Our coastal survey group keeps changing from a flying drone to an underwater one halfway through a job, and we lose the best part of the day. I want one fixed-wing drone that flies out, dives, swims, and gets back into the air by itself. We'd build two a year, for our own field teams first. One person has to handle it from a small boat, so keep it under 8 kg, 1.7 m across and 1.6 m long.

It should carry 0.2 kg of waterproof sensors and work in salt water at 3 m, sealed to IP68. Cruise at 22 m/s or slower and swim at 0.8 m/s. A charge should give two take-offs from water, 5 km of flight and 500 m submerged. If the power dies it must come up, but with less than 2 N of spare buoyancy, or it will never hold depth. Take 11.7 g for hitting the water. Our chargers and spares are for 29.6 V, and peak drive power is 3.1 kW. It has to take the autopilot we already use, 82 x 50 x 16 mm, kept dry, and our wet sonar puck, 25 mm across and 20 high, looking down.

Parts and bought gear should stay near 6,000 dollars an aircraft, with no money for tooling. We have a general workshop with welding, lathes, mills, a router, printers and a paint booth. Outside we can get castings, mouldings, laminates, sheet metal, extrusions, rubber parts, circuit boards and the usual model-aircraft gear. The crew must be able to change batteries and reach the electronics without taking the whole thing apart.

## Design

Flying wants low mass, diving wants little buoyancy, and leaving the water wants thrust. I set 5.7 kg as the design mass. My tally of the pieces, still an estimate, is nearer 6.9 kg with leads, so I also check 7.1 kg with the payload.

At 22 m/s the air's dynamic pressure is 0.5 x 1.225 x 22² = 296 Pa. A wing 1,500 mm across and about 276 mm deep has 0.41 m². It needs a lift coefficient of 56 / (296 x 0.41) = 0.46 at 5.7 kg, or 0.57 at 7.1 kg, which leaves room for turns.

**Letting the water in and out**

A sealed wing of this section, about 54 cm², encloses 8 litres. That is 80 N of lift under water, more than the craft weighs, and a ballast pump would have to cancel it. I let the wing and the rear of the hull flood instead. Only the electronics and the battery stay dry.

Flooding moves the problem to take-off. A full wing holds about 7 kg of water, and 12.7 kg weighs 125 N against 109 N of static thrust. The wing must empty as the nose comes up. So the rear of its top is two full-length spoilerons, which rise 45 degrees and open the wing from behind, while 3 mm vents let air in.

Rigid foam fills the first 32 mm of the nose. Two blocks of 160 x 70 x 12 mm trim the rest. Each gives about 1.3 N, so two more, pushed in under the raised spoilerons, carry the payload.

**One propeller, one dry tube**

A separate water thruster would add a motor and a controller that idle in the air. At 0.8 m/s a 254 mm pitch needs only 0.8 / 0.254 = 3.1 turns a second before slip, so one 635 mm wooden propeller does both jobs. The 215 KV outrunner gives 0.044 N m/A x 105 A = 4.7 N m. That is under its 5 N m peak but over its 4 N m rating, so full power is for take-off only. The motor runs wet, in front of the firewall, on two stainless bearings. Its shaft passes no seal.

The hull is drawn 6061 tube, 88.9 mm outside, bored from 85.5 to 86.4 mm except at the rear bulkhead's stop. Stock tube needs no tooling. Two turned bulkheads close the dry bay, each with two O-rings: 2.62 mm cord in a 2.1 mm gland is squeezed 20%. At 3 m the water pushes each inward with 0.03 MPa x 5,863 mm² = 176 N. The firewall's flange takes that at the front, and four M4 screws hold the rear one at 44 N each.

Two 4S packs in line need 304 mm with their buffers. Added to the hull's length they would make 1,400 mm into 1,704, over the limit. They go in a round pod below, which also lets the crew reach them without opening the electronics. Its aluminium case bears the pressure. PVC caps close it, and two hose clamps hold it on printed blocks. At water entry its estimated 1.11 kg pulls with 127 N, about 64 N a clamp.

**A wing without moulds**

Moulded carbon skins would save about 0.2 kg, but they need moulds and lay-up for two aircraft a year. I use 0.3 mm 5052 sheet, laser-cut and rolled. Eight laser-cut ribs and four bought carbon bars, 3 x 3 mm, carry it. If the wing bears 5.7 kg at 11.7 g, the moment at the outer bolts is 92 N m. Over a 27 mm spar depth and 18 mm² of bar that is 189 MPa, or 236 MPa at 7.1 kg, modest for pultruded carbon, which bears some 1,000 MPa. The webs are weaker: at 7.1 kg a diagonal, 2.5 x 0.8 mm and 38 mm long, takes about 245 N, and buckles near 205 N even with fixed ends. They need thicker sheet. Scrim in the glue keeps carbon off aluminium.

Two milled saddles clamp the wing to the tube, so it slides to trim the balance. I estimate the mass centre 22 mm ahead of the neutral point, or 15 mm with the payload, which is thin; moving the wing aft adds margin.

**Surfaces that steer in air and water**

Water at 0.8 m/s presses with 320 Pa, nearly the same as air at 22 m/s, so one set of surfaces serves both. All eight servos are one bought waterproof type, 1.2 N m at stall; I count half of that as continuous.

- Each spoileron has about 0.061 m². Fully open it needs roughly 320 x 0.061 x 0.042 = 0.8 N m. Its two servos give 1.4 N m continuously there. A 5 mm square tube under the sheet resists twist.
- The ailerons hang behind and below the wing, because the spoilerons own its trailing edge. One servo drives both. They need about 0.6 N m together, and it gives 0.6 x 52/32 = 0.98 N m. With the arm square to it, a rod carries at most 1.2 / 0.032 = 38 N at stall; a 2.5 mm wire, 248 mm from ball to ball, buckles near 59 N. At full travel the arm's lever shrinks to about 17 mm, so a single rod that took the whole stall torque would carry 70 N and could buckle at that size. Both rods are therefore 3 mm wire, good for about 59 x (3 / 2.5)⁴ = 122 N, and turned down at the ends to fit the M2.5 ball links. By my sums they pass the open spoilerons with about 3 mm to spare; before release they must be shown to move freely over the full travel.
- Each elevator and the rudder has its own servo, good for about 1.36 N m at stall near mid-travel. Full elevator under water puts 21 N on a tailplane half. Taken 50 mm behind the hinge, that is 1.05 N m: below stall, but above the 0.68 N m continuous figure. Full throw must be brief, and the autopilot has to limit it.

Ailerons and tail are laser-cut 1.6 mm 7075 skeletons with 0.1 mm film on both faces. They need no moulds and bolt on flat. The tail stands on a 25 x 23 mm carbon boom. Two halves at 21 N, 379 mm behind the last former, give 15.9 N m and 37 MPa. The small brackets that seat servos, sonar and wing bolts are printed in nylon, as two sets a year justify no mould.

**Leads, assembly and service**

Main current runs from the pod through an arming plug, the firewall, a 125 A fuse and the power module to the controller. Pads carry the controller's heat into the tube wall. The servo regulator taps the fuse's battery side, so the controls outlive the motor's fuse. Six leads pass each bulkhead, each in its own cord grip.

The rear bulkhead goes in first, from the front, down to its stop. The sonar and the boom, with two of the antennas, follow from behind. The electronics ride on a plywood sled behind the firewall, which plugs itself in as it slides home. A valve in the firewall takes a vacuum test. Then come saddles, pod, wing and propeller. For service, four screws free the nose and sled, once the arming plug and the GPS lead are unplugged and the battery leads are out of their clip. The battery pod comes down with the arming plug out and its two hose clamps open, and its lid then draws off with two screws out. The four spoileron servos come out through taped hatches.

**Check against the brief**

- Size: met, 1,500 of 1,700 mm across and 1,400 of 1,600 mm long.
- Mass under 8 kg: met, 5.7 kg by design and an estimated 7.1 kg at worst with payload; to be weighed. With the wing still full it is 14 kg, so it must drain before one person lifts it.
- Payload: the wet bay is kept for it, but its mount and two foam blocks aren't in the model yet; trim to be tested.
- 29.6 V and 3.1 kW: met, 29.6 x 105 = 3,108 W.
- IP68 at 3 m: to be tested, first by vacuum, then in a pool.
- Salt water: open. The firewall, rear bulkhead, wing ribs, aileron hangers, tail collars and tailplane root strips are bare aluminium, most with stainless screws, and must be anodised.
- Cruise and swimming speed: to be tested, including slow running of a motor without position sensors.
- Range: to be tested. The packs hold 112 Wh. Two 15 s take-offs take 26 Wh, and 5 km at a lift-to-drag ratio of 5 and half efficiency about 39 Wh at 7.1 kg. That leaves 47 Wh for 500 m submerged, or 270 W over 625 s; the draw there is to be measured.
- Take-off from water: to be tested; it depends on how fast the wing drains.
- Buoyancy under 2 N: estimated at 0.7 N, to be trimmed in sea water, which lifts 6.9 kg about 1.7 N more than a fresh pool.
- Water entry at 11.7 g: the spar's bars hold on paper, its webs don't yet; the whole load path is to be tested.
- Autopilot and sonar: both fit. The autopilot lies on the sled. The sonar looks down through a 20 mm window, whose rim covers the outer 2.5 mm of its face, so its reading is to be tested.
- Access: met. The pod and the sled come off with the wing and tail in place.
- Two a year without tooling: met by cut, turned, milled and printed pieces; the drilling jigs and a bending form are simple ones.
- 6,000 dollars: not costed; every piece is still to be priced. Stock tube, sheet skins and a single drive serve it.

The weak spots are the tailplane, which I expect to bend about 19 mm at 21 N, the single aileron servo, which moves both sides, and the aluminium collars that clamp the tail to the carbon boom. They need rinsing and inspection. The tailplane also needs a thicker skeleton, and the ailerons a servo each, unless rudder and spoilerons prove able to hold roll. Bare collars would corrode against the carbon in salt water and could loosen the tail in flight, so a bonded glass-cloth sleeve, 0.3 mm thick, parts each from the boom, and the collars are bored to 25.6 mm to take it. Their grip must still be proven before release: tailplane halves that push opposite ways, with 21 N each about 150 mm out, twist the collars with 2 x 21 x 0.15 = 6.3 N m, and they must not slip.

design.py (build123d, millimetres) builds the pieces and their assembly, and ends with product, the parts list, where each made piece names the folder of its shop programs. Its other words: bodies: what moves as one, the first standing still; joins: how the copies of a body hold; joints: a tree, each at 0 in the pose drawn; loops: pins that close a linkage; cables: drawn only; order: each copy with the way it comes from, and how far; show: about six seconds of the product at work; stands: false if it is held, hung or bolted down; yearly: how many are made in a year; spec: the ratings, loads, sizes and flows of such a product; drives: what moves each axis; tools: tool points with their payload; balances: it walks, flies, swims or balances. Part 1 of 4:

FILE: design.py
"""EagleRay: a fixed-wing aircraft that flies, swims and dives on one propeller."""
import functools
import math
from collections import defaultdict

from build123d import *

# x runs to the right wing, y forward, z up. A station is a distance aft of the tube's front end.

# ---------------------------------------------------------------- pose, degrees
PROP_ANGLE = 2
SPOILERON_OPEN = {"left": 0, "right": 25}
AILERON_SERVO_TURN = 29
RUDDER_ANGLE = 28

# ---------------------------------------------------------------- fasteners
CLEAR = {2: 2.2, 3: 3.4, 4: 4.5}
PITCH = {2: 0.4, 2.5: 0.45, 3: 0.5, 4: 0.7}
TAPPING_PILOT = 2.3

# ---------------------------------------------------------------- hull
TUBE_D, TUBE_BORE, TUBE_LENGTH = 88.9, 86.4, 690
TUBE_R, BORE_R = TUBE_D / 2, TUBE_BORE / 2
SPIGOT_D = TUBE_BORE - 0.15
RADIAL_ANGLES = (0, 90, 180, 270)
KEYED_ANGLES = (0, 90, 180, 280)  # the lowest screw stands aside, so that a bulkhead fits one way round only
RADIAL_THREAD, RADIAL_DRILL = 8.4, 9.5
BULKHEAD_LENGTH, BULKHEAD_BORE, FIREWALL_PLATE, REAR_PLATE = 27, 79, 21, 11
BULKHEAD_FLANGE, BULKHEAD_SCREW_AT = 2, 6.5
BULKHEAD_POCKET_D, BULKHEAD_FLOOR = 40, 4
LEAD_IN, LEAD_IN_ANGLE = 2, 20
RELIEF_D, RELIEF_LENGTH = 87.5, 10  # wider than the O-rings, which pass the screw holes untouched and are squeezed on the cone behind them
LAND_D, LAND_LENGTH = RELIEF_D - 0.15, RELIEF_LENGTH - 0.2
AFT_MOUTH = 0.4  # leads the boom formers into the tube
GROOVES, GROOVE_WIDTH, GROOVE_ROOT = (13.5, 19.5), 3.6, 82.2  # static seal, O-ring 82 x 2.62
REAR_BULKHEAD_AT, STOP_BORE, STOP_LENGTH = 521, 85.5, 3  # it stops on a band of the bore that is left as drawn
GRIP_R, GRIP_ANGLES = 29, (15, 65, 115, 165, 245, 295)
GRIP_THREAD, GRIP_PITCH, GRIP_STEM, GRIP_FLATS, GRIP_HEIGHT, GRIP_BORE = 12, 1.5, 7, 15, 21, 7  # cord grips M12 x 1.5, each on one round lead of 3.5 to 7
GRIP_RING, GRIP_SQUEEZE, BUSH_LENGTH = 1, 0.2, 4
VALVE_THREAD, VALVE_PITCH, VALVE_STEM, VALVE_R, VALVE_ANGLE = 8, 1, 7, 34.5, 197  # relief valves M8 x 1 with face seal
BLIND_THREAD, BLIND_DRILL = 9.2, 10.4
BAROMETER_THREAD, BAROMETER_HOLE = 10, 10.2  # M10 x 1 with face seal and nut
GROMMET_AT, GROMMET_HOLES, GROMMET_ANGLES = 533, (10, 15), (90, 140)  # for the antenna and for the wing loom, whose plug passes the hole
VENT_AT, VENT_D = 605, 3
DRAIN_AT, DRAIN_D = 530, 8
SONAR_AT, SONAR_WINDOW, SONAR_D, SONAR_HEIGHT, SONAR_FACE = 590, 20, 25, 20, -39
GPS_AT, GPS_PAD_D, GPS_PAD_TOP, GPS_FASTENER, GPS_OUTLET = 157, 52, 46.5, (46, 1.5), (36, 4)
COAX_PLUG, SERVO_PLUG = (7, 12), (7, 22)
POWER_LEAD, LOOM, WET_LEAD = 6.5, 6, 4  # 8 AWG silicone wire; two cores of 1.5 mm2 with three for signals; jacketed coaxial or sensor cable
CLIP_AT, CLIP, LANE_R, LANE_ANGLES = 220, (21, 28), 53.5, (205, 213)  # holds the battery leads on the hull's left side

# ---------------------------------------------------------------- propeller drive
MOUNT_THICK, MOUNT_DISC_R, MOUNT_HOLE, MOUNT_ARM, MOUNT_BOLT_R = 8, 22, 18, 10, 36
MOUNT_ANGLES, MOUNT_CBORE, MOUNT_CBORE_DEPTH = (45, 135, 225, 315), 8, 4.5
MOTOR_D, MOTOR_LENGTH, MOTOR_BASE_D, MOTOR_BASE, MOTOR_CAP = 59, 66, 50, 10, 6
MOTOR_BOLT_R, MOTOR_SHAFT, MOTOR_BEARINGS = 16, 8, (1, 49)
DRIVER_D, DRIVER_THICK, DRIVE_PIN_R = 32, 8, 11
PROP_D, PROP_PITCH, HUB_D, HUB_THICK, PROP_WASHER, SHAFT_TIP = 635, 254, 50, 24, 3, 116
BLADE = ((16, 36, 18), (45, 40, 15), (80, 47, 11), (130, 54, 8), (190, 51, 6.5), (250, 40, 4.5), (295, 27, 3), (PROP_D / 2, 12, 1.6))  # radius, chord, thickness
BLADE_SECTION = ((0.5, -0.15), (0.42, 0.25), (0.18, 0.55), (-0.15, 0.35), (-0.5, -0.3), (-0.15, -0.45), (0.18, -0.45), (0.42, -0.38))
BLADE_ROOT_ANGLE = 28

# ---------------------------------------------------------------- sled
PLY = 3
STANDOFF_LENGTH, STANDOFF_X, STANDOFF_Y = 30, 25, -15
SLED_AT, SLED_LENGTH = FIREWALL_PLATE + STANDOFF_LENGTH, 410
DOCK_X, DOCK_Y, DOCK_BODY, DOCK_FLANGE, DOCK_BACK, DOCK_NOSE, DOCK_FUNNEL = 25, 19, (38, 12), (58, 16, 3), 5, 10, 2  # the sled plugs itself in as it slides home
DOCK_GAP = 1  # the plug stops short of the socket's floor, so that the firewall's flange seats first
DOCK_WAYS = {"coil": -16.5, "wing": -10.5, "sonar": -4.5, "barometer": 0, "whip": 4.5, "tail": 10.5, "telemetry": 16.5}
POST_LENGTH, POST_STEM, POST_THREAD, POST_DRILL = 30, 6, 7, 8
SLED_RING_D, SLED_RIM, DECK_WIDTH, DECK_TOP = 86, 5, 78, -4
DECK_TAB, DECK_TAB_X, TAB_PLAY = 14, 16, 0.15
RAIL_X, RAIL_DEPTH, RAIL_TAB, RAIL_TABS = 34, 9, 20, (-160, 0, 160)
DECK_SLOTS = ((176, 26, 58), (290, 16, 50), (368, 12, 50))  # station, length, width
TIE_WIDTH, TIE_THICK = 3.6, 1.2
ESC_AT, ESC = 118, (72, 50, 28)
SPREADER_WIDTH, SPREADER_LENGTH, SPREADER_PITCH, SPREADER_HOLE, PAD_GAP, PAD_THICK = 40, 20, 30, 9, 2.5, 3
FAN_AT, FAN_SIDE, FAN_DEPTH, FAN_PITCH, FAN_BORE, FAN_HEIGHT, FAN_PLATE_SIDE = 200, 30, 10, 24, 27.6, 19, 36
CELL_AT, CELL = 236, (88, 34, 17)
BOARD_AT, BOARD, BOARD_HOLE_INSET, BOARD_SPACER = 330, (60, 58, 1.6), 4.5, 5
MODULES = {  # size, across, station, on top of the deck
    "Main fuse": ((22, 22, 24), 10, 80, False),
    "Main power module": ((34, 30, 14), 0, 122, False),
    "Servo fuse": ((26, 10, 12), -24, 118, False),
    "Remote switch": ((22, 16, 7), 11, 312, False),
    "Multiplexer": ((22, 20, 8), -11, 332, False),
    "Secondary power module": ((24, 18, 10), 11, 343, False),
    "Telemetry radio": ((50, 26, 11), 15, 410, False),
    "GPS receiver": ((36, 24, 8), -16, 410, False),
    "Servo regulator": ((44, 22, 14), -17, 252, True),
    "Control receiver": ((46, 26, 11), 17, 252, True),
    "Autopilot": ((82, 50, 16), 0, 416, True),
}
COMPASS = (18, 18, 4)
BOARD_PLUGS = {  # aft of the board's middle, to the right, height above it
    "regulator": (-23, -11, 4), "fan": (-24, 10, 6), "signals": (24, 0, 7), "wing": (11, -14, 9), "tail": (11, 14, 9),
    "autopilot": (0, 7, 6), "magnetometer": (0, 20, 6), "barometer": (-11, 7, 6), "sonar": (-11, 20, 6),
}

# ---------------------------------------------------------------- battery pod
POD_D, POD_GAP, POD_NOSE, POD_NOSE_R, POD_SOCKET = 60, 4, 13, 16, 25
POD_Y = -(TUBE_R + POD_GAP + POD_D / 2)
PACK, PACK_R, BUFFER, BUFFER_GRIP, BUFFER_NOTCHES = (44, 32, 137), 6, 10, 0.5, ((25, 12), (18, -11))  # the notches, as width and floor, pass the leads
CASE_D, CASE_WALL, CASE_PLAY, CASE_AT = 55, 1, 0.2, 48  # the packs have room to swell by a tenth, and their leads run above and below them
CASE_LAND, CASE_MOUTH, POD_POCKET = (53.3, 16), (54.1, 1.5), (36, 9)  # diameter and depth
POD_SPIGOT, POD_DRUM, POD_CUP, POD_FLOOR, POD_SCREW_AT, POD_SCREW_ANGLES = 14, 20, 46, 8, 4.5, (0, 180)
POD_GROOVES, POD_GROOVE_WIDTH, POD_GROOVE_ROOT, POD_RING = (2.5, 7.5), 2.7, 50.1, (50, 2)  # static seal, O-ring 50 x 2
BUFFER_STATIONS = [CASE_AT + k * (PACK[2] + BUFFER) for k in range(3)]
PACK_STATIONS = [station + BUFFER for station in BUFFER_STATIONS[:2]]
CASE_LENGTH = BUFFER_STATIONS[-1] + BUFFER + POD_SPIGOT - CASE_AT
POD_END = CASE_AT + CASE_LENGTH + POD_DRUM
SOCKET_Y, SOCKET_THREAD, SOCKET_PITCH, SOCKET_HOOD, POD_VALVE_Y = -8, 24, 1.5, 18, 17  # M24 x 1.5 with face seal
ARMING_PLUG, ARMING_NOSE, POLE_X, BALANCE_PLUG = (26, 24), (21, 14), 5.5, (17, 6, 8)
CAGE_AT, CAGE_SHEET, CAGE_WRAP, CAGE_GRIP = 61, 0.5, 300, 0.1
CAGE_LENGTH = POD_END - CAGE_AT
CAGE_R = POD_D / 2 + CAGE_SHEET - CAGE_GRIP  # it springs round the caps, and the bands draw it shut
CAGE_PITCH, CAGE_ROWS, CAGE_ROW_ANGLE, CAGE_DIAMOND = 16, 17, 16, (13, 13.6)
BAND_WIDTH, BAND_THICK, POD_BLOCK = 9, 0.6, (24, 12)
BAND_STATIONS = (CAGE_AT + POD_BLOCK[1] / 2, POD_END - POD_DRUM + POD_BLOCK[1] / 2)  # the rear one lies between the saddles, and leaves the wing room to slide

# ---------------------------------------------------------------- wing: u runs aft of the leading edge, w up from the flat underside
SPAN, WING_AT, WING_FLOOR = 1500, 240, 53
SKIN, SPOILERON_SHEET = 0.3, 0.5
NOSE_R, NOSE_FLAT, NOSE_STRIP = 4.5, 11, 0.3
TOP_HEADING, TOP_LEGS = 40, (NOSE_FLAT, (25, -24), 2, (150, -13.6), 4.5, (420, -10.4), 1.5, (420, -6), 12)  # straights and (radius, turn)
LOWER_RISE, LOWER_R, LOWER_FLAT = 15, 53, 222
SPOILERON_CHORD, SPOILERON_THROW, HINGE_GAP, NOTCH = 85, 45, 0.6, (8, 42)
TAPE_WIDTH, TAPE_THICK = 24, 0.3
TORQUE_TUBE, TORQUE_WALL, TORQUE_AT, TORQUE_SPANS = 5, 0.5, 16, (20, 740)  # a square tube under each spoileron keeps it from twisting
RIB, RIB_PITCH, RIB_TAIL, RIB_RELIEF, RIB_MEMBER = 1.6, 214, 44, 0.5, 3
RIB_SPANS = [RIB_PITCH * (k + 0.5) for k in range(4)]
SERVO_RIBS = RIB_SPANS[0::2]
NOSE_NODES, TRUSS_NODES, TAIL_NODES = (22, 40, 58), (87, 104, 125, 146, 166), (166, 202)
CHORD_BAR, GLUE_LINE, SPAR_U, SPAR_HOLE = 3, 0.1, (63, 82), 11  # the chords are bonded to the skins; glass scrim in the glue keeps carbon off aluminium
WEB_SHEET, WEB_BAYS, WEB_MEMBER = 0.8, 8, 2.5
NOSE_FOAM = 32  # fills the leading edge so far back, and backs its skins
FOAM = (160, 70, 12)  # trims the flooded craft to about 1 N of buoyancy; blocks go in and out under the raised spoilerons, two more for a payload
FOAM_U, FOAM_SPAN = 125, 238
HATCH_U, HATCH_WIDTH, HATCH_LAP = (87, 146), 70, 4  # the wing servos come out through these
SADDLE_U, BLOCK_SIDE, BLOCK_BOSS = (47, 157), 12, 9
BLOCK_TOPS = ((28.5, 31), (22, 26))  # shoulder and boss, front and rear
BLOCK_X = RIB_SPANS[0] - RIB / 2 - BLOCK_SIDE / 2
BOLT_X, SEAT_D, SEAT_STEM, SEAT_TOP = 57, 26, 10, 33
SADDLE_THICK, SADDLE_REACH, SADDLE_BEAM, SADDLE_EAR, SADDLE_GAP, CLAMP_X, CAP_BAND, CAP_EAR = 8, 107, 8, 62, 0.4, 55, 3, 7
CLAMP_THREAD, MILL_R = 14, 3.5
ARM_SLOT = (107, 46, 5)  # middle, length, width
LOOM_HOLE_AT, LOOM_HOLE, SPLITTER = (178, 70), 8, (18, 24, 11)
LOOM_PLUG, WING_PLUG_Y, WING_PLUG_AT = (14, 36), 28, 446
HATCH_PLUG, TAIL_SERVO_PLUGS = (140, 5, 32), {"left": (-16, 13), "right": (16, 13), "rudder": (8, 21)}  # each servo unplugs, at its hatch or at the boom's end

# ---------------------------------------------------------------- servos and linkages
SERVO_LENGTH, SERVO_WIDTH, SERVO_EARS, SERVO_EAR, SERVO_PITCH = 40.4, 20, 54.5, 2.5, (49.5, 10)  # standard servo
SERVO_UP, SERVO_DOWN, SERVO_MID, SERVO_BOSS, SPLINE_D, SPLINE_TOP, SERVO_PLAY = 10, 26.7, -10.1, 1.6, 5.9, 15.4, 0.5
SERVO_TORQUE, SERVO_SPEED = 1.2, 350  # N m at stall, degrees a second
ARM_THICK, ARM_PLANE = 2, 15.6
WING_SERVO, WING_ARM, WING_ARM_LEAN = (106, 13), 30, 20
TAIL_SERVO_AHEAD, TAIL_ARM = 52, 22
AILERON_SERVO_W, AILERON_ARM = 28, 32
CRADLE_BASE, CRADLE_POST, CRADLE_WIDTH, CRADLE_SCREW = 2.5, 10, 17, 13.5
TAIL_SERVO_HEIGHT = CRADLE_BASE + SERVO_WIDTH / 2
HORN_HEIGHT, HORN_SCREW, HORN_BASE = 22, (12, 4), 1.5
SPOILERON_HORN_AT, TAIL_HORN_AT = 32, 2
ROD_D, LONG_ROD_D, ROD_THREAD, LINK_LENGTH, LINK_THREAD, CLEVIS_SIDE = 2, 2.5, 10, 20, 7, 6
AILERON_SHANK_D, AILERON_SHANK_AT = 3, 12  # the aileron rods are turned down to LONG_ROD_D so far from each end
BALL_D, BALL_COLLAR, BALL_FACE = 5, 3.5, 2.1
KNUCKLE_R, LEAF, LEAF_THICK, LEAF_HOLE = 1.2, (13.5, 16), 0.8, (8.5, 4.5)

# ---------------------------------------------------------------- ailerons and tail: plates are drawn as (aft of the hinge, along the span)
PLATE, COVER, MEMBER, PLATE_GAP, CORNER_R = 1.6, 0.1, 7, 1.2, 3
CLAD = PLATE + 2 * COVER
AILERON_HINGE, AILERON_ROOT, AILERON_TIP, AILERON_CHORD, AILERON_DROOP, AILERON_THROW = (286, -12), 65, 380, 78, 3, 30
HANGER_SPANS, HANGER_WIDTH, HANGER_AT, HANGER_TOP, HANGER_BEND, HANGER_SCREWS = [s - 6 for s in RIB_SPANS[:2]], 16, 183, 57, (4, 35), (190, 222)
HANGER_BLOCK = (44, 10.4, 3.5)  # leads a hanger's screws into the rib beside it
AILERON_BALL, AILERON_HORN_SCREWS, AILERON_HORN_X, AILERON_HORN_BASE, AILERON_HORN_BOSS = (6, 52, 16), (25, 57), 74, 3.5, 5
AILERON_HORN_ROOT, AILERON_HORN_NECK = (20, 12), (8, 5)
BOOM_D, BOOM_WALL, BOOM_AT, BOOM_LENGTH = 25, 1, 636, 400
FORMER_STATIONS, FORMER_THICK, FORMER_RIM, FORMER_HUB, FORMER_SPOKE, FORMER_BORE, ANTENNA_R = (646, 684), 8, 2, 15, 8, 25.1, 23
COLLAR_STATIONS, COLLAR_THICK, COLLAR_R, LUG, LUG_REACH, LUG_SCREW, COLLAR_FILLET = (993, 1029), 8, 16.5, 5, 33, 27, 2
SLEEVE_D, SLEEVE_LENGTH = 25.6, 12  # glass cloth keeps each aluminium collar off the carbon boom
KEEL_REACH, KEEL_SCREW, PINCH_AT, PINCH_SLIT, PINCH_EAR = 36, 31, 20, 3.6, 4
ELEVATOR_AT, ELEVATOR_THROW, ELEVATOR_HINGES, ELEVATOR_SERVO = 1067, 35, (95, 185), 94
RUDDER_AT, RUDDER_THROW, RUDDER_HINGES, RUDDER_SERVO = 1102, 30, (-55, 44, 130), 90
TAIL_ROOT, TAILPLANE_TIP, FIN_TIP, KEEL_ROOT, KEEL_TIP, BALANCE_GAP = 20, 230, 148, -25, -85, 3
ROOT_STRIP = (-90, -4, 14)  # from, to and width: it spreads the collars' hold over the tailplane's root
FIN_WINDOW = ((-64, 28), (-42, 28), (-60, 66))


# ================================================================ geometry helpers
def polar(radius, angle):
    return Vector(radius * math.cos(math.radians(angle)), radius * math.sin(math.radians(angle)))


def frame(origin, z_dir=(0, 0, 1), x_dir=(1, 0, 0)):
    return Location(Plane(origin, x_dir=x_dir, z_dir=z_dir))


def trace(start, heading, legs, side=0):
    """Start, middle and end of each leg of a path of straights and (radius, turn) arcs, moved to its left by side."""
    here, runs = Vector(start), []
    for leg in legs:
        if isinstance(leg, tuple):
            radius, turn = math.copysign(leg[0], leg[1]), leg[1]
            centre = here + polar(radius, heading + 90)
            runs.append([centre + polar(radius - side, heading - 90 + turn * f) for f in (0, 0.5, 1)])
            heading += turn
            here = centre + polar(radius, heading - 90)
        else:
            runs.append([here + polar(leg * f, heading) + polar(side, heading + 90) for f in (0, 0.5, 1)])
            here += polar(leg, heading)
    return runs


def draw(start, heading, legs, side=0):
    """Draws such a path in the open BuildLine, and gives its two ends."""
    runs = trace(start, heading, legs, side)
    for leg, (first, middle, last) in zip(legs, runs):
        if isinstance(leg, tuple):
            ThreePointArc(first, middle, last)
        else:
            Line(first, last)
    return runs[0][0], runs[-1][-1]


def strip(path, thickness):
    """The section of a sheet that lies on the left of a path."""
    with BuildSketch() as section:
        with BuildLine():
            for near, far in zip(draw(*path), draw(*path, thickness)):
                Line(near, far)
        make_face()
    return section.sketch


def rounded(corners, radius, inset=0):
    """A polygon with round corners, drawn in from its sides by inset."""
    turning = sum(a[0] * b[1] - a[1] * b[0] for a, b in zip(corners, [*corners[1:], corners[0]]))
    with BuildSketch() as shape:
        Polygon(*(corners if turning > 0 else corners[::-1]), align=None)
        if inset:
            offset(amount=-inset, kind=Kind.INTERSECTION)
        fillet(shape.vertices(), radius)
    return shape.sketch


def on_circle(sketch, radius):
    """The corners where other edges meet a circle about the origin."""
    return [v for v in sketch.vertices() if abs(math.hypot(v.X, v.Y) - radius) < 0.01 and abs(v.Y) > 0.01]


def radial(radius, angle, along):
    """A place on a cylinder about Z, with its own Z pointing outward."""
    return frame(polar(radius, angle) + Vector(0, 0, along), polar(1, angle), (0, 0, 1))


def tapped(size, thread, drilled):
    """A blind tapped hole at each of the open Locations."""
    Hole(size / 2, thread)
    Hole((size - PITCH[size]) / 2, drilled)


def bore(size, depth):
    """A hole that runs only inward from each of the open Locations."""
    Cylinder(size / 2, depth, align=(Align.CENTER, Align.CENTER, Align.MAX), mode=Mode.SUBTRACT)


def rod(diameter, start, end, mode=Mode.ADD):
    """A cylinder along Z between two heights."""
    with Locations((0, 0, (start + end) / 2)):
        Cylinder(diameter / 2, abs(end - start), mode=mode)


def block(xs, ys, zs, mode=Mode.ADD):
    with Locations(tuple(sum(pair) / 2 for pair in (xs, ys, zs))):
        Box(*(abs(b - a) for a, b in (xs, ys, zs)), mode=mode)


def elbow(centre, reach, target, length):
    """The upper place of a pin that lies at reach from centre and at length from target."""
    line = Vector(target) - Vector(centre)
    spread = math.degrees(math.acos((reach**2 + line.length**2 - length**2) / (2 * reach * line.length)))
    return max((Vector(centre) + polar(reach, bearing(line) + turn) for turn in (spread, -spread)), key=lambda p: p.Y)


def bearing(line):
    return math.degrees(math.atan2(line.Y, line.X))


def spot(base, *at):
    return (base * Pos(*at)).position


# ================================================================ sizes that follow from those above
NOSE = Vector(NOSE_R, LOWER_R - (LOWER_R - NOSE_R) * math.cos(math.radians(LOWER_RISE)) + NOSE_FLAT * math.sin(math.radians(LOWER_RISE)))
TOP_PATH = (NOSE + polar(NOSE_R - SKIN, TOP_HEADING + 90), TOP_HEADING, TOP_LEGS)
LOWER_PATH = (NOSE + polar(NOSE_R, -90 - LOWER_RISE), -LOWER_RISE, (NOSE_FLAT, (LOWER_R, LOWER_RISE), LOWER_FLAT))
NOSE_PATH = (trace(*LOWER_PATH)[0][-1], 180 - LOWER_RISE, (NOSE_FLAT, (NOSE_R, LOWER_RISE + TOP_HEADING - 180), NOSE_FLAT))
TAIL_SLOPE = TOP_HEADING + sum(leg[1] for leg in TOP_LEGS if isinstance(leg, tuple))
SPOILERON_HINGE = trace(*TOP_PATH)[-1][-1] + polar(HINGE_GAP, TAIL_SLOPE)
ARM_SPANS = [span - RIB / 2 - ARM_PLANE for span in SERVO_RIBS]
HATCHES = [(sum(HATCH_U) / 2, side * (span - RIB / 2 - HATCH_LAP - HATCH_WIDTH / 2)) for span in SERVO_RIBS for side in (-1, 1)]
SERVO_HOLES = [(SERVO_MID + i * SERVO_PITCH[0] / 2, j * SERVO_PITCH[1] / 2) for i in (-1, 1) for j in (-1, 1)]
RIB_SERVO_HOLES = [(WING_SERVO[0] - x, WING_SERVO[1] + y) for x, y in SERVO_HOLES]
HANGER_FLOOR = AILERON_HINGE[1] - KNUCKLE_R - PLATE
BALL_W = AILERON_SERVO_W + ARM_PLANE + ARM_THICK / 2 + BALL_COLLAR
DECK_BOTTOM = DECK_TOP - PLY
CAGE_PATH = (polar(CAGE_R, 270 - CAGE_WRAP / 2), -CAGE_WRAP / 2, ((CAGE_R, CAGE_WRAP),))
AXIS_HEIGHT = CAGE_R + BAND_THICK - POD_Y  # it lies on the bands round its pod
TUBE_SCREWS = {  # station: angles from the right side
    BULKHEAD_SCREW_AT: KEYED_ANGLES,
    REAR_BULKHEAD_AT - BULKHEAD_SCREW_AT: [180 - angle for angle in KEYED_ANGLES],
    **{station: RADIAL_ANGLES for station in FORMER_STATIONS},
}
TUBE_HOLES = [  # diameter, angle, station
    *[(CLEAR[4], angle, station) for station, angles in TUBE_SCREWS.items() for angle in angles],
    *[(size, angle, GROMMET_AT) for size, angle in zip(GROMMET_HOLES, GROMMET_ANGLES)],
    (VENT_D, 90, VENT_AT), (DRAIN_D, 270, DRAIN_AT), (SONAR_WINDOW, 270, SONAR_AT),
]
POSTS = [(side * DOCK_X, DOCK_Y) for side in (-1, 1)]
SLED_END, DOCK_AT, BOOM_END = SLED_AT + SLED_LENGTH, REAR_BULKHEAD_AT - REAR_PLATE - POST_LENGTH, BOOM_AT + BOOM_LENGTH
ANTENNA_AT = FORMER_STATIONS[1] + FORMER_THICK / 2
STANDOFFS = [(side * STANDOFF_X, STANDOFF_Y) for side in (-1, 1)]
FAN_HOLES = [(i * FAN_PITCH / 2, j * FAN_PITCH / 2) for i in (-1, 1) for j in (-1, 1)]
BOARD_HOLES = [(i * (BOARD[0] / 2 - BOARD_HOLE_INSET), j * (BOARD[1] / 2 - BOARD_HOLE_INSET)) for i in (-1, 1) for j in (-1, 1)]


def hanger_path():
    """Under the lower skin, down a ramp, and level again under the hinge leaf."""
    radius, angle = HANGER_BEND
    sine, cosine = math.sin(math.radians(angle)), math.cos(math.radians(angle))
    ramp = (-PLATE - HANGER_FLOOR - (2 * radius + PLATE) * (1 - cosine)) / sine
    tail = AILERON_HINGE[0] - PLATE_GAP - HANGER_AT - HANGER_TOP - (2 * radius + PLATE) * sine - ramp * cosine
    return (HANGER_AT, -PLATE), 0, (HANGER_TOP, (radius, -angle), ramp, (radius + PLATE, angle), tail)


def top_at(u):
    """Height of the top skin's inner face."""
    a, b, c = next(run for run in trace(*TOP_PATH) if u <= run[-1].X or run[-1].X > SPOILERON_HINGE.X - 1)
    return sum(p.Y * (u - q.X) * (u - r.X) / ((p.X - q.X) * (p.X - r.X)) for p, q, r in ((a, b, c), (b, c, a), (c, a, b)))


def spoileron_frame(opened):
    return Pos(SPOILERON_HINGE) * Rot(0, 0, TAIL_SLOPE + opened)


def aileron_ball(angle):
    return spot(Pos(*AILERON_HINGE) * Rot(0, 0, angle), *AILERON_BALL[:2])


SPAR_FLOOR = SKIN + GLUE_LINE + CHORD_BAR / 2
SPAR_TOPS = [min(top_at(u + side * CHORD_BAR / 2) for side in (-1, 1)) - GLUE_LINE - CHORD_BAR / 2 for u in SPAR_U]
WEB_DEPTH = math.floor(min(SPAR_TOPS) - SPAR_FLOOR)

# Pushrods, from pin to pin
SPOILERON_LINK = round((spot(spoileron_frame(0), SPOILERON_HORN_AT, SPOILERON_SHEET + HORN_HEIGHT) - Vector(WING_SERVO) - polar(WING_ARM, 90 - WING_ARM_LEAN)).length)
TAIL_LINK = round(math.hypot(TAIL_SERVO_AHEAD + TAIL_HORN_AT, TAIL_SERVO_HEIGHT + TAIL_ARM - HORN_HEIGHT))
AILERON_LINK = round((aileron_ball(-AILERON_DROOP) - Vector(SADDLE_U[0], BALL_W, AILERON_ARM - AILERON_BALL[2])).length)


# ================================================================ hull
def make_fuselage_tube():
    with BuildPart() as tube:
        with BuildSketch():
            Circle(TUBE_R)
            Circle(BORE_R, mode=Mode.SUBTRACT)
        extrude(amount=TUBE_LENGTH)
        with Locations((0, 0, REAR_BULKHEAD_AT)):
            Cylinder(BORE_R, STOP_LENGTH, align=(Align.CENTER, Align.CENTER, Align.MIN))
        Hole(STOP_BORE / 2)
        rod(RELIEF_D, 0, RELIEF_LENGTH, Mode.SUBTRACT)
        for station, radii in ((RELIEF_LENGTH, (RELIEF_D / 2, BORE_R)), (TUBE_LENGTH - LEAD_IN, (BORE_R, BORE_R + AFT_MOUTH))):
            with Locations((0, 0, station)):
                Cone(*radii, LEAD_IN, align=(Align.CENTER, Align.CENTER, Align.MIN), mode=Mode.SUBTRACT)
        for size, angle, station in TUBE_HOLES:
            with Locations(radial(TUBE_R, angle, station)):
                Hole(size / 2, 5)
    return tube.part


def grooved(outside, length, grooves, width, root):
    """The side of a spigot as (radius, height): its O-ring grooves, and the lead-in at its end."""
    corners = [p for z in grooves for p in ((outside / 2, z), (root / 2, z), (root / 2, z + width), (outside / 2, z + width))]
    return [*corners, (outside / 2, length - LEAD_IN), (outside / 2 - LEAD_IN * math.tan(math.radians(LEAD_IN_ANGLE)), length)]


def bulkhead_profile(flange, plate):
    """Half section as (radius, height): a cup with its wet face at the bottom."""
    outside, floor = SPIGOT_D / 2, BULKHEAD_FLOOR - flange
    if flange:
        wet = [(0, -flange), (TUBE_R - 0.5, -flange), (TUBE_R, 0.5 - flange), (TUBE_R, 0), (LAND_D / 2, 0), (LAND_D / 2, LAND_LENGTH), (outside, LAND_LENGTH + LEAD_IN)]
    else:
        wet = [(0, 0), (outside, 0)]
    return [*wet, *grooved(SPIGOT_D, BULKHEAD_LENGTH, GROOVES, GROOVE_WIDTH, GROOVE_ROOT), (BULKHEAD_BORE / 2, BULKHEAD_LENGTH),
            (BULKHEAD_BORE / 2, plate), (BULKHEAD_POCKET_D / 2, plate), (BULKHEAD_POCKET_D / 2, floor), (0, floor)]


def bulkhead(flange, plate):
    with BuildPart() as cup:
        with BuildSketch(Plane.XZ):
            Polygon(*bulkhead_profile(flange, plate), align=None)
        revolve(axis=Axis.Z)
        with Locations(*[polar(GRIP_R, angle) for angle in GRIP_ANGLES]):
            Hole(GRIP_THREAD / 2)
        with Locations(*[radial((LAND_D if flange else SPIGOT_D) / 2, angle, BULKHEAD_SCREW_AT) for angle in KEYED_ANGLES]):
            tapped(4, RADIAL_THREAD, RADIAL_DRILL)
    return cup.part


def make_firewall():
    with BuildPart() as firewall:
        add(bulkhead(BULKHEAD_FLANGE, FIREWALL_PLATE))
        for face, places in ((-BULKHEAD_FLANGE, [polar(MOUNT_BOLT_R, angle) for angle in MOUNT_ANGLES]), (FIREWALL_PLATE, map(Vector, STANDOFFS))):
            with Locations(*[frame((p.X, p.Y, face), (0, 0, face)) for p in places]):
                bore(4, BLIND_THREAD)
                bore(4 - PITCH[4], BLIND_DRILL)
        with Locations(polar(VALVE_R, VALVE_ANGLE)):
            Hole(VALVE_THREAD / 2)
    return firewall.part


def make_rear_bulkhead():
    with BuildPart() as rear:
        add(bulkhead(0, REAR_PLATE))
        Hole(BAROMETER_HOLE / 2)
        with Locations(*[(x, y, REAR_PLATE) for x, y in POSTS]):
            bore(3, POST_THREAD)
            bore(3 - PITCH[3], POST_DRILL)
    return rear.part


def make_o_ring(inside=82, cord=2.62):
    with BuildPart() as ring:
        Torus((inside + cord) / 2, cord / 2)
    return ring.part


def make_cord_grip():
    with BuildPart() as grip:
        rod(GRIP_FLATS - 0.6, 6, GRIP_HEIGHT)
        fillet(grip.edges().group_by(Axis.Z)[-1], 3)
        for start, end in ((GRIP_RING, 5), (6, 13.5)):
            with BuildSketch(Plane.XY.offset(start)):
                RegularPolygon(GRIP_FLATS / 2, 6, major_radius=False)
            extrude(amount=end - start)
        rod(GRIP_THREAD, -GRIP_STEM, 6)
        Hole(GRIP_BORE / 2)
    return grip.part


def make_grip_seal():
    """The ring that the grip's hexagon presses on the bulkhead."""
    with BuildPart() as seal:
        rod(GRIP_FLATS, -GRIP_SQUEEZE, GRIP_RING)
        Hole(GRIP_THREAD / 2)
    return seal.part


def make_relief_valve():
    """Lets gas out, and takes the hose of the vacuum test."""
    with BuildPart() as valve:
        with BuildSketch():
            RegularPolygon(5.5, 6, major_radius=False)
        extrude(amount=4)
        rod(VALVE_THREAD, -VALVE_STEM, 8)
        rod(4, 5, 8, Mode.SUBTRACT)
    return valve.part


def make_barometer():
    with BuildPart() as sensor:
        with BuildSketch():
            RegularPolygon(8, 6, major_radius=False)
        extrude(amount=7)
        rod(BAROMETER_THREAD, -14, 0)
        rod(5, 5, 7, Mode.SUBTRACT)
    return sensor.part


def make_barometer_nut():
    with BuildPart() as nut:
        with BuildSketch():
            RegularPolygon(8, 6, major_radius=False)
            Circle(BAROMETER_THREAD / 2, mode=Mode.SUBTRACT)
        extrude(amount=9)
    return nut.part


def make_lead_bush():
    """Keeps a lead off the thread behind its cord grip."""
    with BuildPart() as bush:
        rod(GRIP_THREAD, 0, BUSH_LENGTH)
        Hole(GRIP_BORE / 2)
    return bush.part


def make_grommet(hole):
    wall = TUBE_R - BORE_R
    with BuildPart() as grommet:
        rod(hole, -wall - 0.4, 0)
        rod(hole + 2.4, -wall - 2, -wall - 0.4)
        rod(hole + 4, 0, 2)
        fillet(grommet.edges().group_by(Axis.Z)[-1], 1.2)
        Hole(3.5)
    return grommet.part


LANES = [polar(LANE_R, angle) for angle in LANE_ANGLES]


def make_lead_clip():
    """The two battery leads are pressed into it, and pulled out when the firewall is drawn."""
    middle = sum(LANE_ANGLES) / 2
    with BuildPart() as clip:
        with BuildSketch():
            with Locations(polar(LANE_R - 4, middle)):
                RectangleRounded(16, CLIP[0], 2, rotation=middle)
            Circle(TUBE_R, mode=Mode.SUBTRACT)
            with Locations(polar(LANE_R, middle)):
                SlotCenterToCenter((LANES[1] - LANES[0]).length, POWER_LEAD + 0.3, rotation=middle + 90, mode=Mode.SUBTRACT)
            with Locations(polar(LANE_R + 4, middle)):
                Rectangle(8, POWER_LEAD - 1, rotation=middle, mode=Mode.SUBTRACT)
        extrude(amount=CLIP[1] / 2, both=True)
    return clip.part


def make_gps_fastener():
    with BuildPart() as disc:
        rod(GPS_FASTENER[0], 0, GPS_FASTENER[1])
    return disc.part


def make_gps_pad():
    with BuildPart() as pad:
        rod(GPS_PAD_D, BORE_R / 2, GPS_PAD_TOP)
        chamfer(pad.edges().group_by(Axis.Z)[-1], 1)
        Cylinder(TUBE_R, 2 * GPS_PAD_D, rotation=(0, 90, 0), mode=Mode.SUBTRACT)
    return pad.part


def make_gps_antenna():
    with BuildPart() as puck:
        with BuildSketch(Plane.XZ):
            with BuildLine():
                Polyline((0, 20), (0, 0), (27, 0), (27, 7), (25, 7), (25, 9))
                ThreePointArc((25, 9), (14, 17), (0, 20))
            make_face()
        revolve(axis=Axis.Z)
        with Locations(frame((0, 0, GPS_OUTLET[1]), (-1, 0, 0), (0, 1, 0))):
            rod(6, 20, GPS_OUTLET[0])
    return puck.part


def make_telemetry_antenna():
    with BuildPart() as whip:
        rod(7.2, -7, 2)
        rod(9, 2, 105)
        fillet(whip.edges().group_by(Axis.Z)[-1], 3)
        with Locations((0, 0, -5.2)):
            Cone(3.6, 4.2, 3.6)  # barb behind the grommet
    return whip.part


def antenna_foot(*stems):
    """A foot with a screw hole, and stems of (diameter, from, to) along X."""
    with BuildPart() as antenna:
        block((-5, 14), (-4, 4), (0, 8))
        Hole(CLEAR[3] / 2)
        for size, start, end in stems:
            with Locations(frame((0, 0, 5.5), (1, 0, 0), (0, 1, 0))):
                rod(size, start, end)
    return antenna.part


def make_whip_antenna():
    return antenna_foot((1.6, 14, 100), (3.5, 100, 110))


def make_coil_antenna():
    return antenna_foot((7, 14, 45))


def make_sonar_seat():
    with BuildPart() as seat:
        rod(SONAR_D + 7, -BORE_R, SONAR_FACE + 9)
        Cylinder(BORE_R, 2 * SONAR_D, rotation=(0, 90, 0), mode=Mode.INTERSECT)
        rod(SONAR_D + 0.3, SONAR_FACE, 0, Mode.SUBTRACT)
        Hole(SONAR_WINDOW / 2)
    return seat.part


def make_sonar():
    with BuildPart() as sonar:
        rod(SONAR_D, 0, SONAR_HEIGHT)
        fillet(sonar.edges().group_by(Axis.Z)[-1], 3)
    return sonar.part


# ================================================================ propeller drive
def motor_mount_outline():
    with BuildSketch() as cross:
        Circle(MOUNT_DISC_R)
        for angle in MOUNT_ANGLES[:2]:
            SlotCenterToCenter(2 * MOUNT_BOLT_R, MOUNT_ARM, rotation=angle)
        fillet(on_circle(cross, MOUNT_DISC_R), MILL_R)
        Circle(MOUNT_HOLE / 2, mode=Mode.SUBTRACT)
    return cross.sketch


def make_motor_mount():
    with BuildPart() as mount:
        extrude(motor_mount_outline(), amount=MOUNT_THICK)
        with Locations(*[polar(MOUNT_BOLT_R, angle) for angle in MOUNT_ANGLES]):
            Hole(CLEAR[4] / 2)
        with Locations((0, 0, MOUNT_THICK)), PolarLocations(MOTOR_BOLT_R, 4):
            CounterBoreHole(CLEAR[4] / 2, MOUNT_CBORE / 2, MOUNT_CBORE_DEPTH)
    return mount.part


def make_motor_base():
    with BuildPart() as base:
        rod(MOTOR_BASE_D, 0, MOTOR_BASE)
        chamfer(base.edges().group_by(Axis.Z)[0], 2)
        rod(26, 0, MOTOR_BEARINGS[1] + 7)
        Hole(9)
        rod(22, 0, MOTOR_BEARINGS[0] + 7, Mode.SUBTRACT)
        rod(22, MOTOR_BEARINGS[1], MOTOR_LENGTH, Mode.SUBTRACT)
        with PolarLocations(MOTOR_BOLT_R, 4):
            Hole(2, MOTOR_BASE)
        with PolarLocations(18, 4, start_angle=45):
            Hole(3.5, MOTOR_BASE)
    return base.part


def make_motor_stator():
    """Twelve wound teeth."""
    with BuildPart() as stator:
        with BuildSketch(Plane.XY.offset(18)):
            Circle(16)
            with PolarLocations(20, 12):
                Rectangle(9.4, 4)
        extrude(amount=34)
        with BuildSketch(Plane.XY.offset(14)):
            with PolarLocations(20, 12):
                RectangleRounded(7, 8, 2)
        extrude(amount=42)
        Hole(13)
    return stator.part


def make_motor_bearing():
    with BuildPart() as ring:  # 608, stainless
        rod(22, 0, 7)
        Hole(MOTOR_SHAFT / 2 + 0.03)
    return ring.part


def make_motor_bell():
    """The purple can with its fourteen magnets."""
    with BuildPart() as bell:
        rod(MOTOR_D, MOTOR_BASE + 2, MOTOR_LENGTH - MOTOR_CAP)
        Hole(MOTOR_D / 2 - 1.8)
        with Locations((0, 0, 35)), PolarLocations(26.7, 14):
            Box(2.6, 9, 34)
    return bell.part


def make_motor_shaft():
    """End plate, shaft and propeller driver."""
    hub = MOTOR_LENGTH + DRIVER_THICK
    with BuildPart() as shaft:
        rod(MOTOR_D, MOTOR_LENGTH - MOTOR_CAP, MOTOR_LENGTH)
        chamfer(shaft.edges().group_by(Axis.Z)[-1], 3)
        with PolarLocations(21, 8):
            Hole(4)
        rod(DRIVER_D, MOTOR_LENGTH, hub)
        rod(MOTOR_SHAFT, -5, SHAFT_TIP)
        rod(12, MOTOR_BEARINGS[1] + 7.1, MOTOR_LENGTH)
        rod(12, -5, MOTOR_BEARINGS[0] - 0.1)
        with PolarLocations(DRIVE_PIN_R, 2):
            rod(4, hub, hub + 8)
    return shaft.part


def make_propeller():
    with BuildPart() as blade:
        for radius, chord, thickness in BLADE:
            angle = min(math.degrees(math.atan(PROP_PITCH / (2 * math.pi * radius))), BLADE_ROOT_ANGLE * min(1, radius / BLADE[2][0] + 0.2))
            with BuildSketch(Plane((radius, 0, HUB_THICK / 2), x_dir=(0, *list(polar(1, angle))[:2]), z_dir=(1, 0, 0))):
                with BuildLine():
                    Spline(*[(chord * a, thickness * b) for a, b in BLADE_SECTION], periodic=True)
                make_face()
        loft()
    with BuildPart() as propeller:
        rod(HUB_D, 0, HUB_THICK)
        with PolarLocations(0, 2):
            add(blade.part)
        Hole(MOTOR_SHAFT / 2 + 0.05)
        with PolarLocations(DRIVE_PIN_R, 2):
            Hole(2.05, 9)
    return propeller.part


def make_propeller_washer():
    with BuildPart() as washer:
        rod(DRIVER_D, 0, PROP_WASHER)
        chamfer(washer.edges().group_by(Axis.Z)[-1], 1.5)
        Hole(MOTOR_SHAFT / 2 + 0.1)
    return washer.part


# ================================================================ sled
def sled_ring(closed_top):
    """A disc with slots for the deck's tabs, and windows for the leads."""
    inside, low, high = SLED_RING_D / 2 - SLED_RIM, STANDOFF_Y - 6, SLED_RING_D if closed_top else DECK_TOP + 4
    with BuildSketch() as windows:
        Circle(inside)
        with Locations((0, (low + high) / 2)):
            Rectangle(SLED_RING_D, high - low, mode=Mode.SUBTRACT)
        fillet(windows.vertices(), 3)
    with BuildPart() as ring:
        with BuildSketch():
            Circle(SLED_RING_D / 2)
            add(windows.sketch, mode=Mode.SUBTRACT)
            with Locations((0, DECK_TOP - PLY / 2)), GridLocations(2 * DECK_TAB_X, 0, 2, 1):
                Rectangle(DECK_TAB + TAB_PLAY, PLY + TAB_PLAY, mode=Mode.SUBTRACT)
        extrude(amount=PLY)
    return ring.part


def make_sled_ring():
    with BuildPart() as ring:
        add(sled_ring(False))
        with Locations(*STANDOFFS):
            Hole(CLEAR[4] / 2)
    return ring.part


def make_sled_end_plate():
    with BuildPart() as plate:
        add(sled_ring(True))
        with BuildSketch(), Locations((0, DOCK_Y)):
            RectangleRounded(DOCK_BODY[0] + 0.6, DOCK_BODY[1] + 0.6, 2)
        extrude(amount=PLY, mode=Mode.SUBTRACT)
        with Locations(*POSTS):
            Hole(CLEAR[3] / 2)
    return plate.part


def dock_half():
    """A flange with two screw holes, and behind it the body that the leads enter."""
    with BuildPart() as half:
        with BuildSketch():
            RectangleRounded(*DOCK_FLANGE[:2], 4)
            with GridLocations(2 * DOCK_X, 0, 2, 1):
                Circle(CLEAR[3] / 2, mode=Mode.SUBTRACT)
        extrude(amount=DOCK_FLANGE[2])
        with BuildSketch():
            RectangleRounded(*DOCK_BODY, 2)
        extrude(amount=-DOCK_BACK)
    return half.part


DOCK_FACE = DOCK_AT - SLED_END - DOCK_FLANGE[2] - DOCK_GAP
DOCK_TONGUE = [side - 2 * DOCK_FUNNEL for side in DOCK_BODY]


def make_sled_plug():
    with BuildPart() as plug:
        add(dock_half())
        with BuildSketch(Plane.XY.offset(DOCK_FACE)):
            RectangleRounded(*DOCK_TONGUE, 2)
        extrude(amount=DOCK_FLANGE[2] - DOCK_FACE)
        chamfer(plug.edges().group_by(Axis.Z)[-1], 1)
    return plug.part


def make_hull_socket():
    mouth = DOCK_FLANGE[2] + DOCK_NOSE
    with BuildPart() as socket:
        add(dock_half())
        with BuildSketch(Plane.XY.offset(mouth)):
            RectangleRounded(DOCK_BODY[0] + 3, DOCK_BODY[1] + 3, 3)
        extrude(amount=-DOCK_NOSE)
        with BuildSketch(Plane.XY.offset(mouth)):
            RectangleRounded(*[side + 0.2 for side in DOCK_TONGUE], 2.1)
        extrude(amount=-DOCK_NOSE, mode=Mode.SUBTRACT)
        chamfer(socket.faces().sort_by(Axis.Z)[-1].inner_wires()[0].edges(), DOCK_FUNNEL)
    return socket.part


def make_sled_deck():
    """X is the station, Y runs to the right."""
    with BuildPart() as deck:
        with BuildSketch():
            with Locations((SLED_AT + SLED_LENGTH / 2, 0)):
                Rectangle(SLED_LENGTH - 2 * PLY, DECK_WIDTH)
                with GridLocations(0, 2 * DECK_TAB_X, 1, 2):
                    Rectangle(SLED_LENGTH, DECK_TAB)
                with Locations(*[(along, side * RAIL_X) for along in RAIL_TABS for side in (-1, 1)]):
                    Rectangle(RAIL_TAB + TAB_PLAY, PLY + TAB_PLAY, mode=Mode.SUBTRACT)
            for station, length, width in DECK_SLOTS:
                with Locations((station, 0)):
                    RectangleRounded(length, width, 4, mode=Mode.SUBTRACT)
            for station, (_, width, _) in ((ESC_AT + ESC[0] / 2 - 6, ESC), (CELL_AT - 12, CELL)):
                with Locations((station, 0)), GridLocations(0, width + 2.4, 1, 2):
                    Rectangle(TIE_WIDTH + 1, 2.4, mode=Mode.SUBTRACT)
            with Locations((FAN_AT - PLY / 2, 0)):
                Rectangle(PLY + TAB_PLAY, RAIL_TAB + TAB_PLAY, mode=Mode.SUBTRACT)
            with Locations(*[(BOARD_AT + x, y) for x, y in BOARD_HOLES]):
                Circle(CLEAR[3] / 2, mode=Mode.SUBTRACT)
        extrude(amount=PLY)
    return deck.part


def make_sled_rail():
    with BuildPart() as rail:
        with BuildSketch():
            Rectangle(SLED_LENGTH - 2 * PLY, RAIL_DEPTH, align=(Align.CENTER, Align.MAX))
            with Locations(*[(along, PLY / 2) for along in RAIL_TABS]):
                Rectangle(RAIL_TAB, PLY)
        extrude(amount=PLY / 2, both=True)
    return rail.part


def make_fan_plate():
    with BuildPart() as plate:
        with BuildSketch():
            Rectangle(FAN_PLATE_SIDE, 2 * FAN_HEIGHT)
            with Locations((0, -FAN_HEIGHT - PLY / 2)):
                Rectangle(RAIL_TAB, PLY)
            Circle(FAN_BORE / 2 - 1, mode=Mode.SUBTRACT)
            with Locations(*FAN_HOLES):
                Circle(CLEAR[3] / 2, mode=Mode.SUBTRACT)
        extrude(amount=PLY)
    return plate.part


def make_fan_frame():
    with BuildPart() as fan:
        with BuildSketch():
            RectangleRounded(FAN_SIDE, FAN_SIDE, 2.5)
            Circle(FAN_BORE / 2, mode=Mode.SUBTRACT)
            with Locations(*FAN_HOLES):
                Circle(1.6, mode=Mode.SUBTRACT)
        extrude(amount=FAN_DEPTH)
        rod(16, 0, 2)
        with Locations((0, 0, 1)), PolarLocations(11, 3, start_angle=30):
            Box(7, 3, 2)
    return fan.part


def make_fan_rotor():
    with BuildPart() as rotor:
        rod(16, 2, FAN_DEPTH - 0.5)
        with PolarLocations(10.2, 7), Locations(Location((0, 0, 6), (45, 0, 0))):
            Box(5.6, 8, 0.8)
    return rotor.part


def make_standoff(size, flats, length, stem):
    with BuildPart() as standoff:
        with BuildSketch():
            RegularPolygon(flats / 2, 6, major_radius=False)
        extrude(amount=length)
        rod(size, -stem, 0)
        rod(size, length - 10, length, Mode.SUBTRACT)
    return standoff.part


def electronics(size, sockets=2, edge=1.5):
    """A cased or sleeved unit, with plug sockets in both ends."""
    length, width, height = size
    with BuildPart() as unit:
        Box(length, width, height, align=(Align.CENTER, Align.CENTER, Align.MIN))
        fillet(unit.edges().filter_by(Axis.X), edge)
        if sockets:
            with Locations((0, 0, height / 2)), GridLocations(length, width / sockets, 2, sockets):
                Box(3, 0.6 * width / sockets, height / 2, mode=Mode.SUBTRACT)
    return unit.part

def make_speed_controller():
    with BuildPart() as controller:
        add(electronics(ESC, 0, 2))
        with Locations((0, 0, ESC[2] / 2)), GridLocations(6, ESC[1], 7, 2):
            Box(3, 4, ESC[2] - 10, mode=Mode.SUBTRACT)
    return controller.part


def make_autopilot():
    size = MODULES["Autopilot"][0]
    with BuildPart() as autopilot:
        add(electronics(size, 1, 3))
        with Locations((0, 0, size[2])), GridLocations(14, 34, 5, 2):
            Box(10, 4, 6, mode=Mode.SUBTRACT)
    return autopilot.part


def make_module(name):
    return electronics(MODULES[name][0])


def make_compass():
    return electronics(COMPASS, 1, 0.5)


def make_secondary_battery():
    return electronics(CELL, 0, 3)


def make_cable_tie(size):
    """Drawn round a unit and the deck under it."""
    _, width, height = size
    with BuildPart() as tie:
        with BuildSketch():
            with Locations((0, (height - PLY) / 2)):
                RectangleRounded(width + 2 * TIE_THICK, height + PLY + 2 * TIE_THICK, TIE_THICK + 0.1)
                Rectangle(width, height + PLY, mode=Mode.SUBTRACT)
        extrude(amount=TIE_WIDTH / 2, both=True)
        block((width / 2 + TIE_THICK, width / 2 + 4.6), (height - 10, height - 4), (-3, 3))
    return tie.part


def heat_spreader_outline():
    floor = DECK_TOP + ESC[2]
    with BuildSketch() as spreader:
        with Locations((0, floor)):
            Rectangle(SPREADER_WIDTH, BORE_R, align=(Align.CENTER, Align.MIN))
        Circle(BORE_R - PAD_GAP, mode=Mode.INTERSECT)
        fillet(spreader.vertices(), 1)
    return spreader.sketch


SPREADER_HOLES = [(k * 12, DECK_TOP + ESC[2] + 7.5) for k in (-1, 0, 1)]


def make_heat_spreader():
    with BuildPart() as spreader:
        extrude(heat_spreader_outline(), amount=SPREADER_LENGTH)
        with Locations(*SPREADER_HOLES):
            Hole(SPREADER_HOLE / 2)
    return spreader.part


def make_thermal_pad():
    with BuildPart() as pad:
        with BuildSketch():
            Circle(BORE_R - PAD_GAP + PAD_THICK)
            Circle(BORE_R - PAD_GAP, mode=Mode.SUBTRACT)
            Rectangle(SPREADER_WIDTH - 3, TUBE_R, align=(Align.CENTER, Align.MIN), mode=Mode.INTERSECT)
        extrude(amount=SPREADER_LENGTH)
    return pad.part


def make_bus_board():
    with BuildPart() as board:
        with BuildSketch():
            Rectangle(*BOARD[:2])
            with Locations(*BOARD_HOLES):
                Circle(1.6, mode=Mode.SUBTRACT)
        extrude(amount=BOARD[2])
    return board.part


def make_board_spacer():
    with BuildPart() as spacer:
        rod(6, 0, BOARD_SPACER)
        Hole(1.6)
    return spacer.part


def make_inline_plug(size, length):
    """Both halves, with the ring that couples them."""
    with BuildPart() as plug:
        rod(0.8 * size, 0, length)
        chamfer(plug.edges().filter_by(GeomType.CIRCLE), size / 14)
        rod(size, length / 3, 2 * length / 3)
    return plug.part


def make_loom_splitter():
    return electronics(SPLITTER, 0)


# ================================================================ battery pod
def make_battery_case():
    with BuildPart() as case:
        rod(CASE_D, 0, CASE_LENGTH)
        Hole(CASE_D / 2 - CASE_WALL)
        rod(CASE_LAND[0], CASE_LENGTH - CASE_LAND[1], CASE_LENGTH, Mode.SUBTRACT)
        with Locations((0, 0, CASE_LENGTH)):
            Cone(CASE_LAND[0] / 2, CASE_MOUTH[0] / 2, CASE_MOUTH[1], align=(Align.CENTER, Align.CENTER, Align.MAX), mode=Mode.SUBTRACT)
    return case.part


def make_pod_nose_cap():
    """A dome that is bonded over the case's front end."""
    with BuildPart() as cap:
        rod(POD_D, -POD_NOSE, POD_SOCKET)
        fillet(cap.edges().group_by(Axis.Z)[0], POD_NOSE_R)
        rod(CASE_D + CASE_PLAY, 0, POD_SOCKET, Mode.SUBTRACT)
        chamfer(cap.faces().sort_by(Axis.Z)[-1].inner_wires()[0].edges(), 0.5)
        rod(POD_POCKET[0], -POD_POCKET[1], 0, Mode.SUBTRACT)
    return cap.part


POD_SPIGOT_D = CASE_LAND[0] - CASE_PLAY


def make_pod_tail_cap():
    """The lid: it comes off for the packs to be balanced, looked at and changed."""
    side = grooved(POD_SPIGOT_D, POD_SPIGOT, POD_GROOVES, POD_GROOVE_WIDTH, POD_GROOVE_ROOT)
    with BuildPart() as cap:
        with BuildSketch(Plane.XZ):
            Polygon((0, -POD_DRUM), (POD_D / 2 - 0.5, -POD_DRUM), (POD_D / 2, 0.5 - POD_DRUM), (POD_D / 2, 0), (POD_SPIGOT_D / 2, 0), *side,
                    (POD_CUP / 2, POD_SPIGOT), (POD_CUP / 2, POD_FLOOR - POD_DRUM), (0, POD_FLOOR - POD_DRUM), align=None)
        revolve(axis=Axis.Z)
        for size, y in ((SOCKET_THREAD, SOCKET_Y), (VALVE_THREAD, POD_VALVE_Y)):
            with Locations((0, y)):
                Hole(size / 2)
        with Locations(*[radial(POD_D / 2, angle, POD_SCREW_AT - POD_DRUM) for angle in POD_SCREW_ANGLES]):
            tapped(3, RADIAL_THREAD, RADIAL_DRILL)
    return cap.part


def arming_nose():
    """The flat lets the plug in one way round only."""
    with BuildSketch() as nose:
        Circle(ARMING_NOSE[0] / 2)
        split(bisect_by=Plane.XZ.offset(2 - ARMING_NOSE[0] / 2), keep=Keep.TOP)
    return nose.sketch


def make_pod_socket():
    with BuildPart() as socket:
        with BuildSketch():
            RegularPolygon(SOCKET_THREAD / 2 + 3, 6, major_radius=False)
        extrude(amount=4)
        rod(SOCKET_THREAD, -POD_FLOOR, 0)
        rod(ARMING_PLUG[0], 0, SOCKET_HOOD)
        extrude(Plane.XY.offset(SOCKET_HOOD) * arming_nose(), amount=-ARMING_NOSE[1], mode=Mode.SUBTRACT)
    return socket.part


def make_arming_plug():
    size, length = ARMING_PLUG
    with BuildPart() as plug:
        extrude(arming_nose(), amount=-ARMING_NOSE[1])
        chamfer(plug.edges().group_by(Axis.Z)[0], 1)
        rod(size, 0, length)
        chamfer(plug.edges().group_by(Axis.Z)[-1], 2)
        with Locations((0, 0, length / 2)):
            Torus(size / 2 + 4, 6, mode=Mode.SUBTRACT)
    return plug.part


def make_balance_plug():
    with BuildPart() as plug:
        Box(*BALANCE_PLUG, align=(Align.CENTER, Align.CENTER, Align.MIN))
        fillet(plug.edges().filter_by(Axis.Z), 1)
    return plug.part


def make_battery_pack():
    with BuildPart() as pack:
        with BuildSketch():
            RectangleRounded(*PACK[:2], PACK_R)
        extrude(amount=PACK[2])
    return pack.part


def make_pack_buffer():
    """A foam disc that is squeezed into the case, and keeps the packs off its wall."""
    with BuildPart() as buffer:
        with BuildSketch():
            Circle(CASE_D / 2 - CASE_WALL + BUFFER_GRIP)
            Circle(POWER_LEAD / 2 + 0.75, mode=Mode.SUBTRACT)
            for width, floor in BUFFER_NOTCHES:
                with Locations((0, floor + math.copysign(CASE_D / 2, floor))):
                    RectangleRounded(width, CASE_D, 3, mode=Mode.SUBTRACT)
        extrude(amount=BUFFER)
    return buffer.part


def cage_holes():
    """Middle of each diamond: angle from the cage's bottom, and distance along it."""
    count = (CAGE_LENGTH - 2 * BAND_WIDTH) // CAGE_PITCH - 1
    return [((row - (CAGE_ROWS - 1) / 2) * CAGE_ROW_ANGLE, CAGE_LENGTH / 2 + (k - (count - 1 - row % 2) / 2) * CAGE_PITCH)
            for row in range(CAGE_ROWS) for k in range(count - row % 2)]


CAGE_DIAMOND_CORNERS = [(CAGE_DIAMOND[0] / 2, 0), (0, CAGE_DIAMOND[1] / 2), (-CAGE_DIAMOND[0] / 2, 0), (0, -CAGE_DIAMOND[1] / 2)]


def make_pod_cage():
    with BuildPart() as punch:
        with BuildSketch(Plane.XY.offset(-3)):
            Polygon(*CAGE_DIAMOND_CORNERS, align=None)
        extrude(amount=4)
    with BuildPart() as cage:
        extrude(strip(CAGE_PATH, CAGE_SHEET), amount=CAGE_LENGTH, dir=(0, 0, 1))
        with Locations(*[radial(CAGE_R, 270 + angle, along) for angle, along in cage_holes()]):
            add(punch.part, mode=Mode.SUBTRACT)
        with Locations(*[radial(CAGE_R, angle, CAGE_LENGTH - POD_SCREW_AT) for angle in POD_SCREW_ANGLES]):
            Hole(CLEAR[3] / 2, 3)
    return cage.part


def make_pod_block():
    with BuildPart() as saddle:
        with BuildSketch():
            with Locations((0, POD_Y / 2)):
                Rectangle(POD_BLOCK[0], POD_Y)
            Circle(TUBE_R, mode=Mode.SUBTRACT)
            with Locations((0, POD_Y)):
                Circle(POD_D / 2, mode=Mode.SUBTRACT)
        extrude(amount=POD_BLOCK[1] / 2, both=True)
    return saddle.part


def make_hose_clamp():
    """One band round tube and pod, with its worm on the left, where a driver reaches it from below the wing."""
    lean = math.degrees(math.asin((TUBE_R - CAGE_R) / -POD_Y))
    straight = -POD_Y * math.cos(math.radians(lean))
    loop = (polar(TUBE_R, 180 + lean), 90 + lean, ((TUBE_R, -180 - 2 * lean), straight, (CAGE_R, 2 * lean - 180), straight))
    with BuildPart() as clamp:
        with BuildSketch():
            for side, mode in ((BAND_THICK, Mode.ADD), (0, Mode.SUBTRACT)):
                with BuildLine() as band:
                    draw(*loop, side)
                make_face(band.edges(), mode=mode)
        extrude(amount=BAND_WIDTH / 2, both=True)
        with Locations(frame(polar(TUBE_R + 4.6, 135), polar(1, 225), (0, 0, 1))):
            rod(8.6, -8, 8)
            rod(7, 8, 13)
    return clamp.part
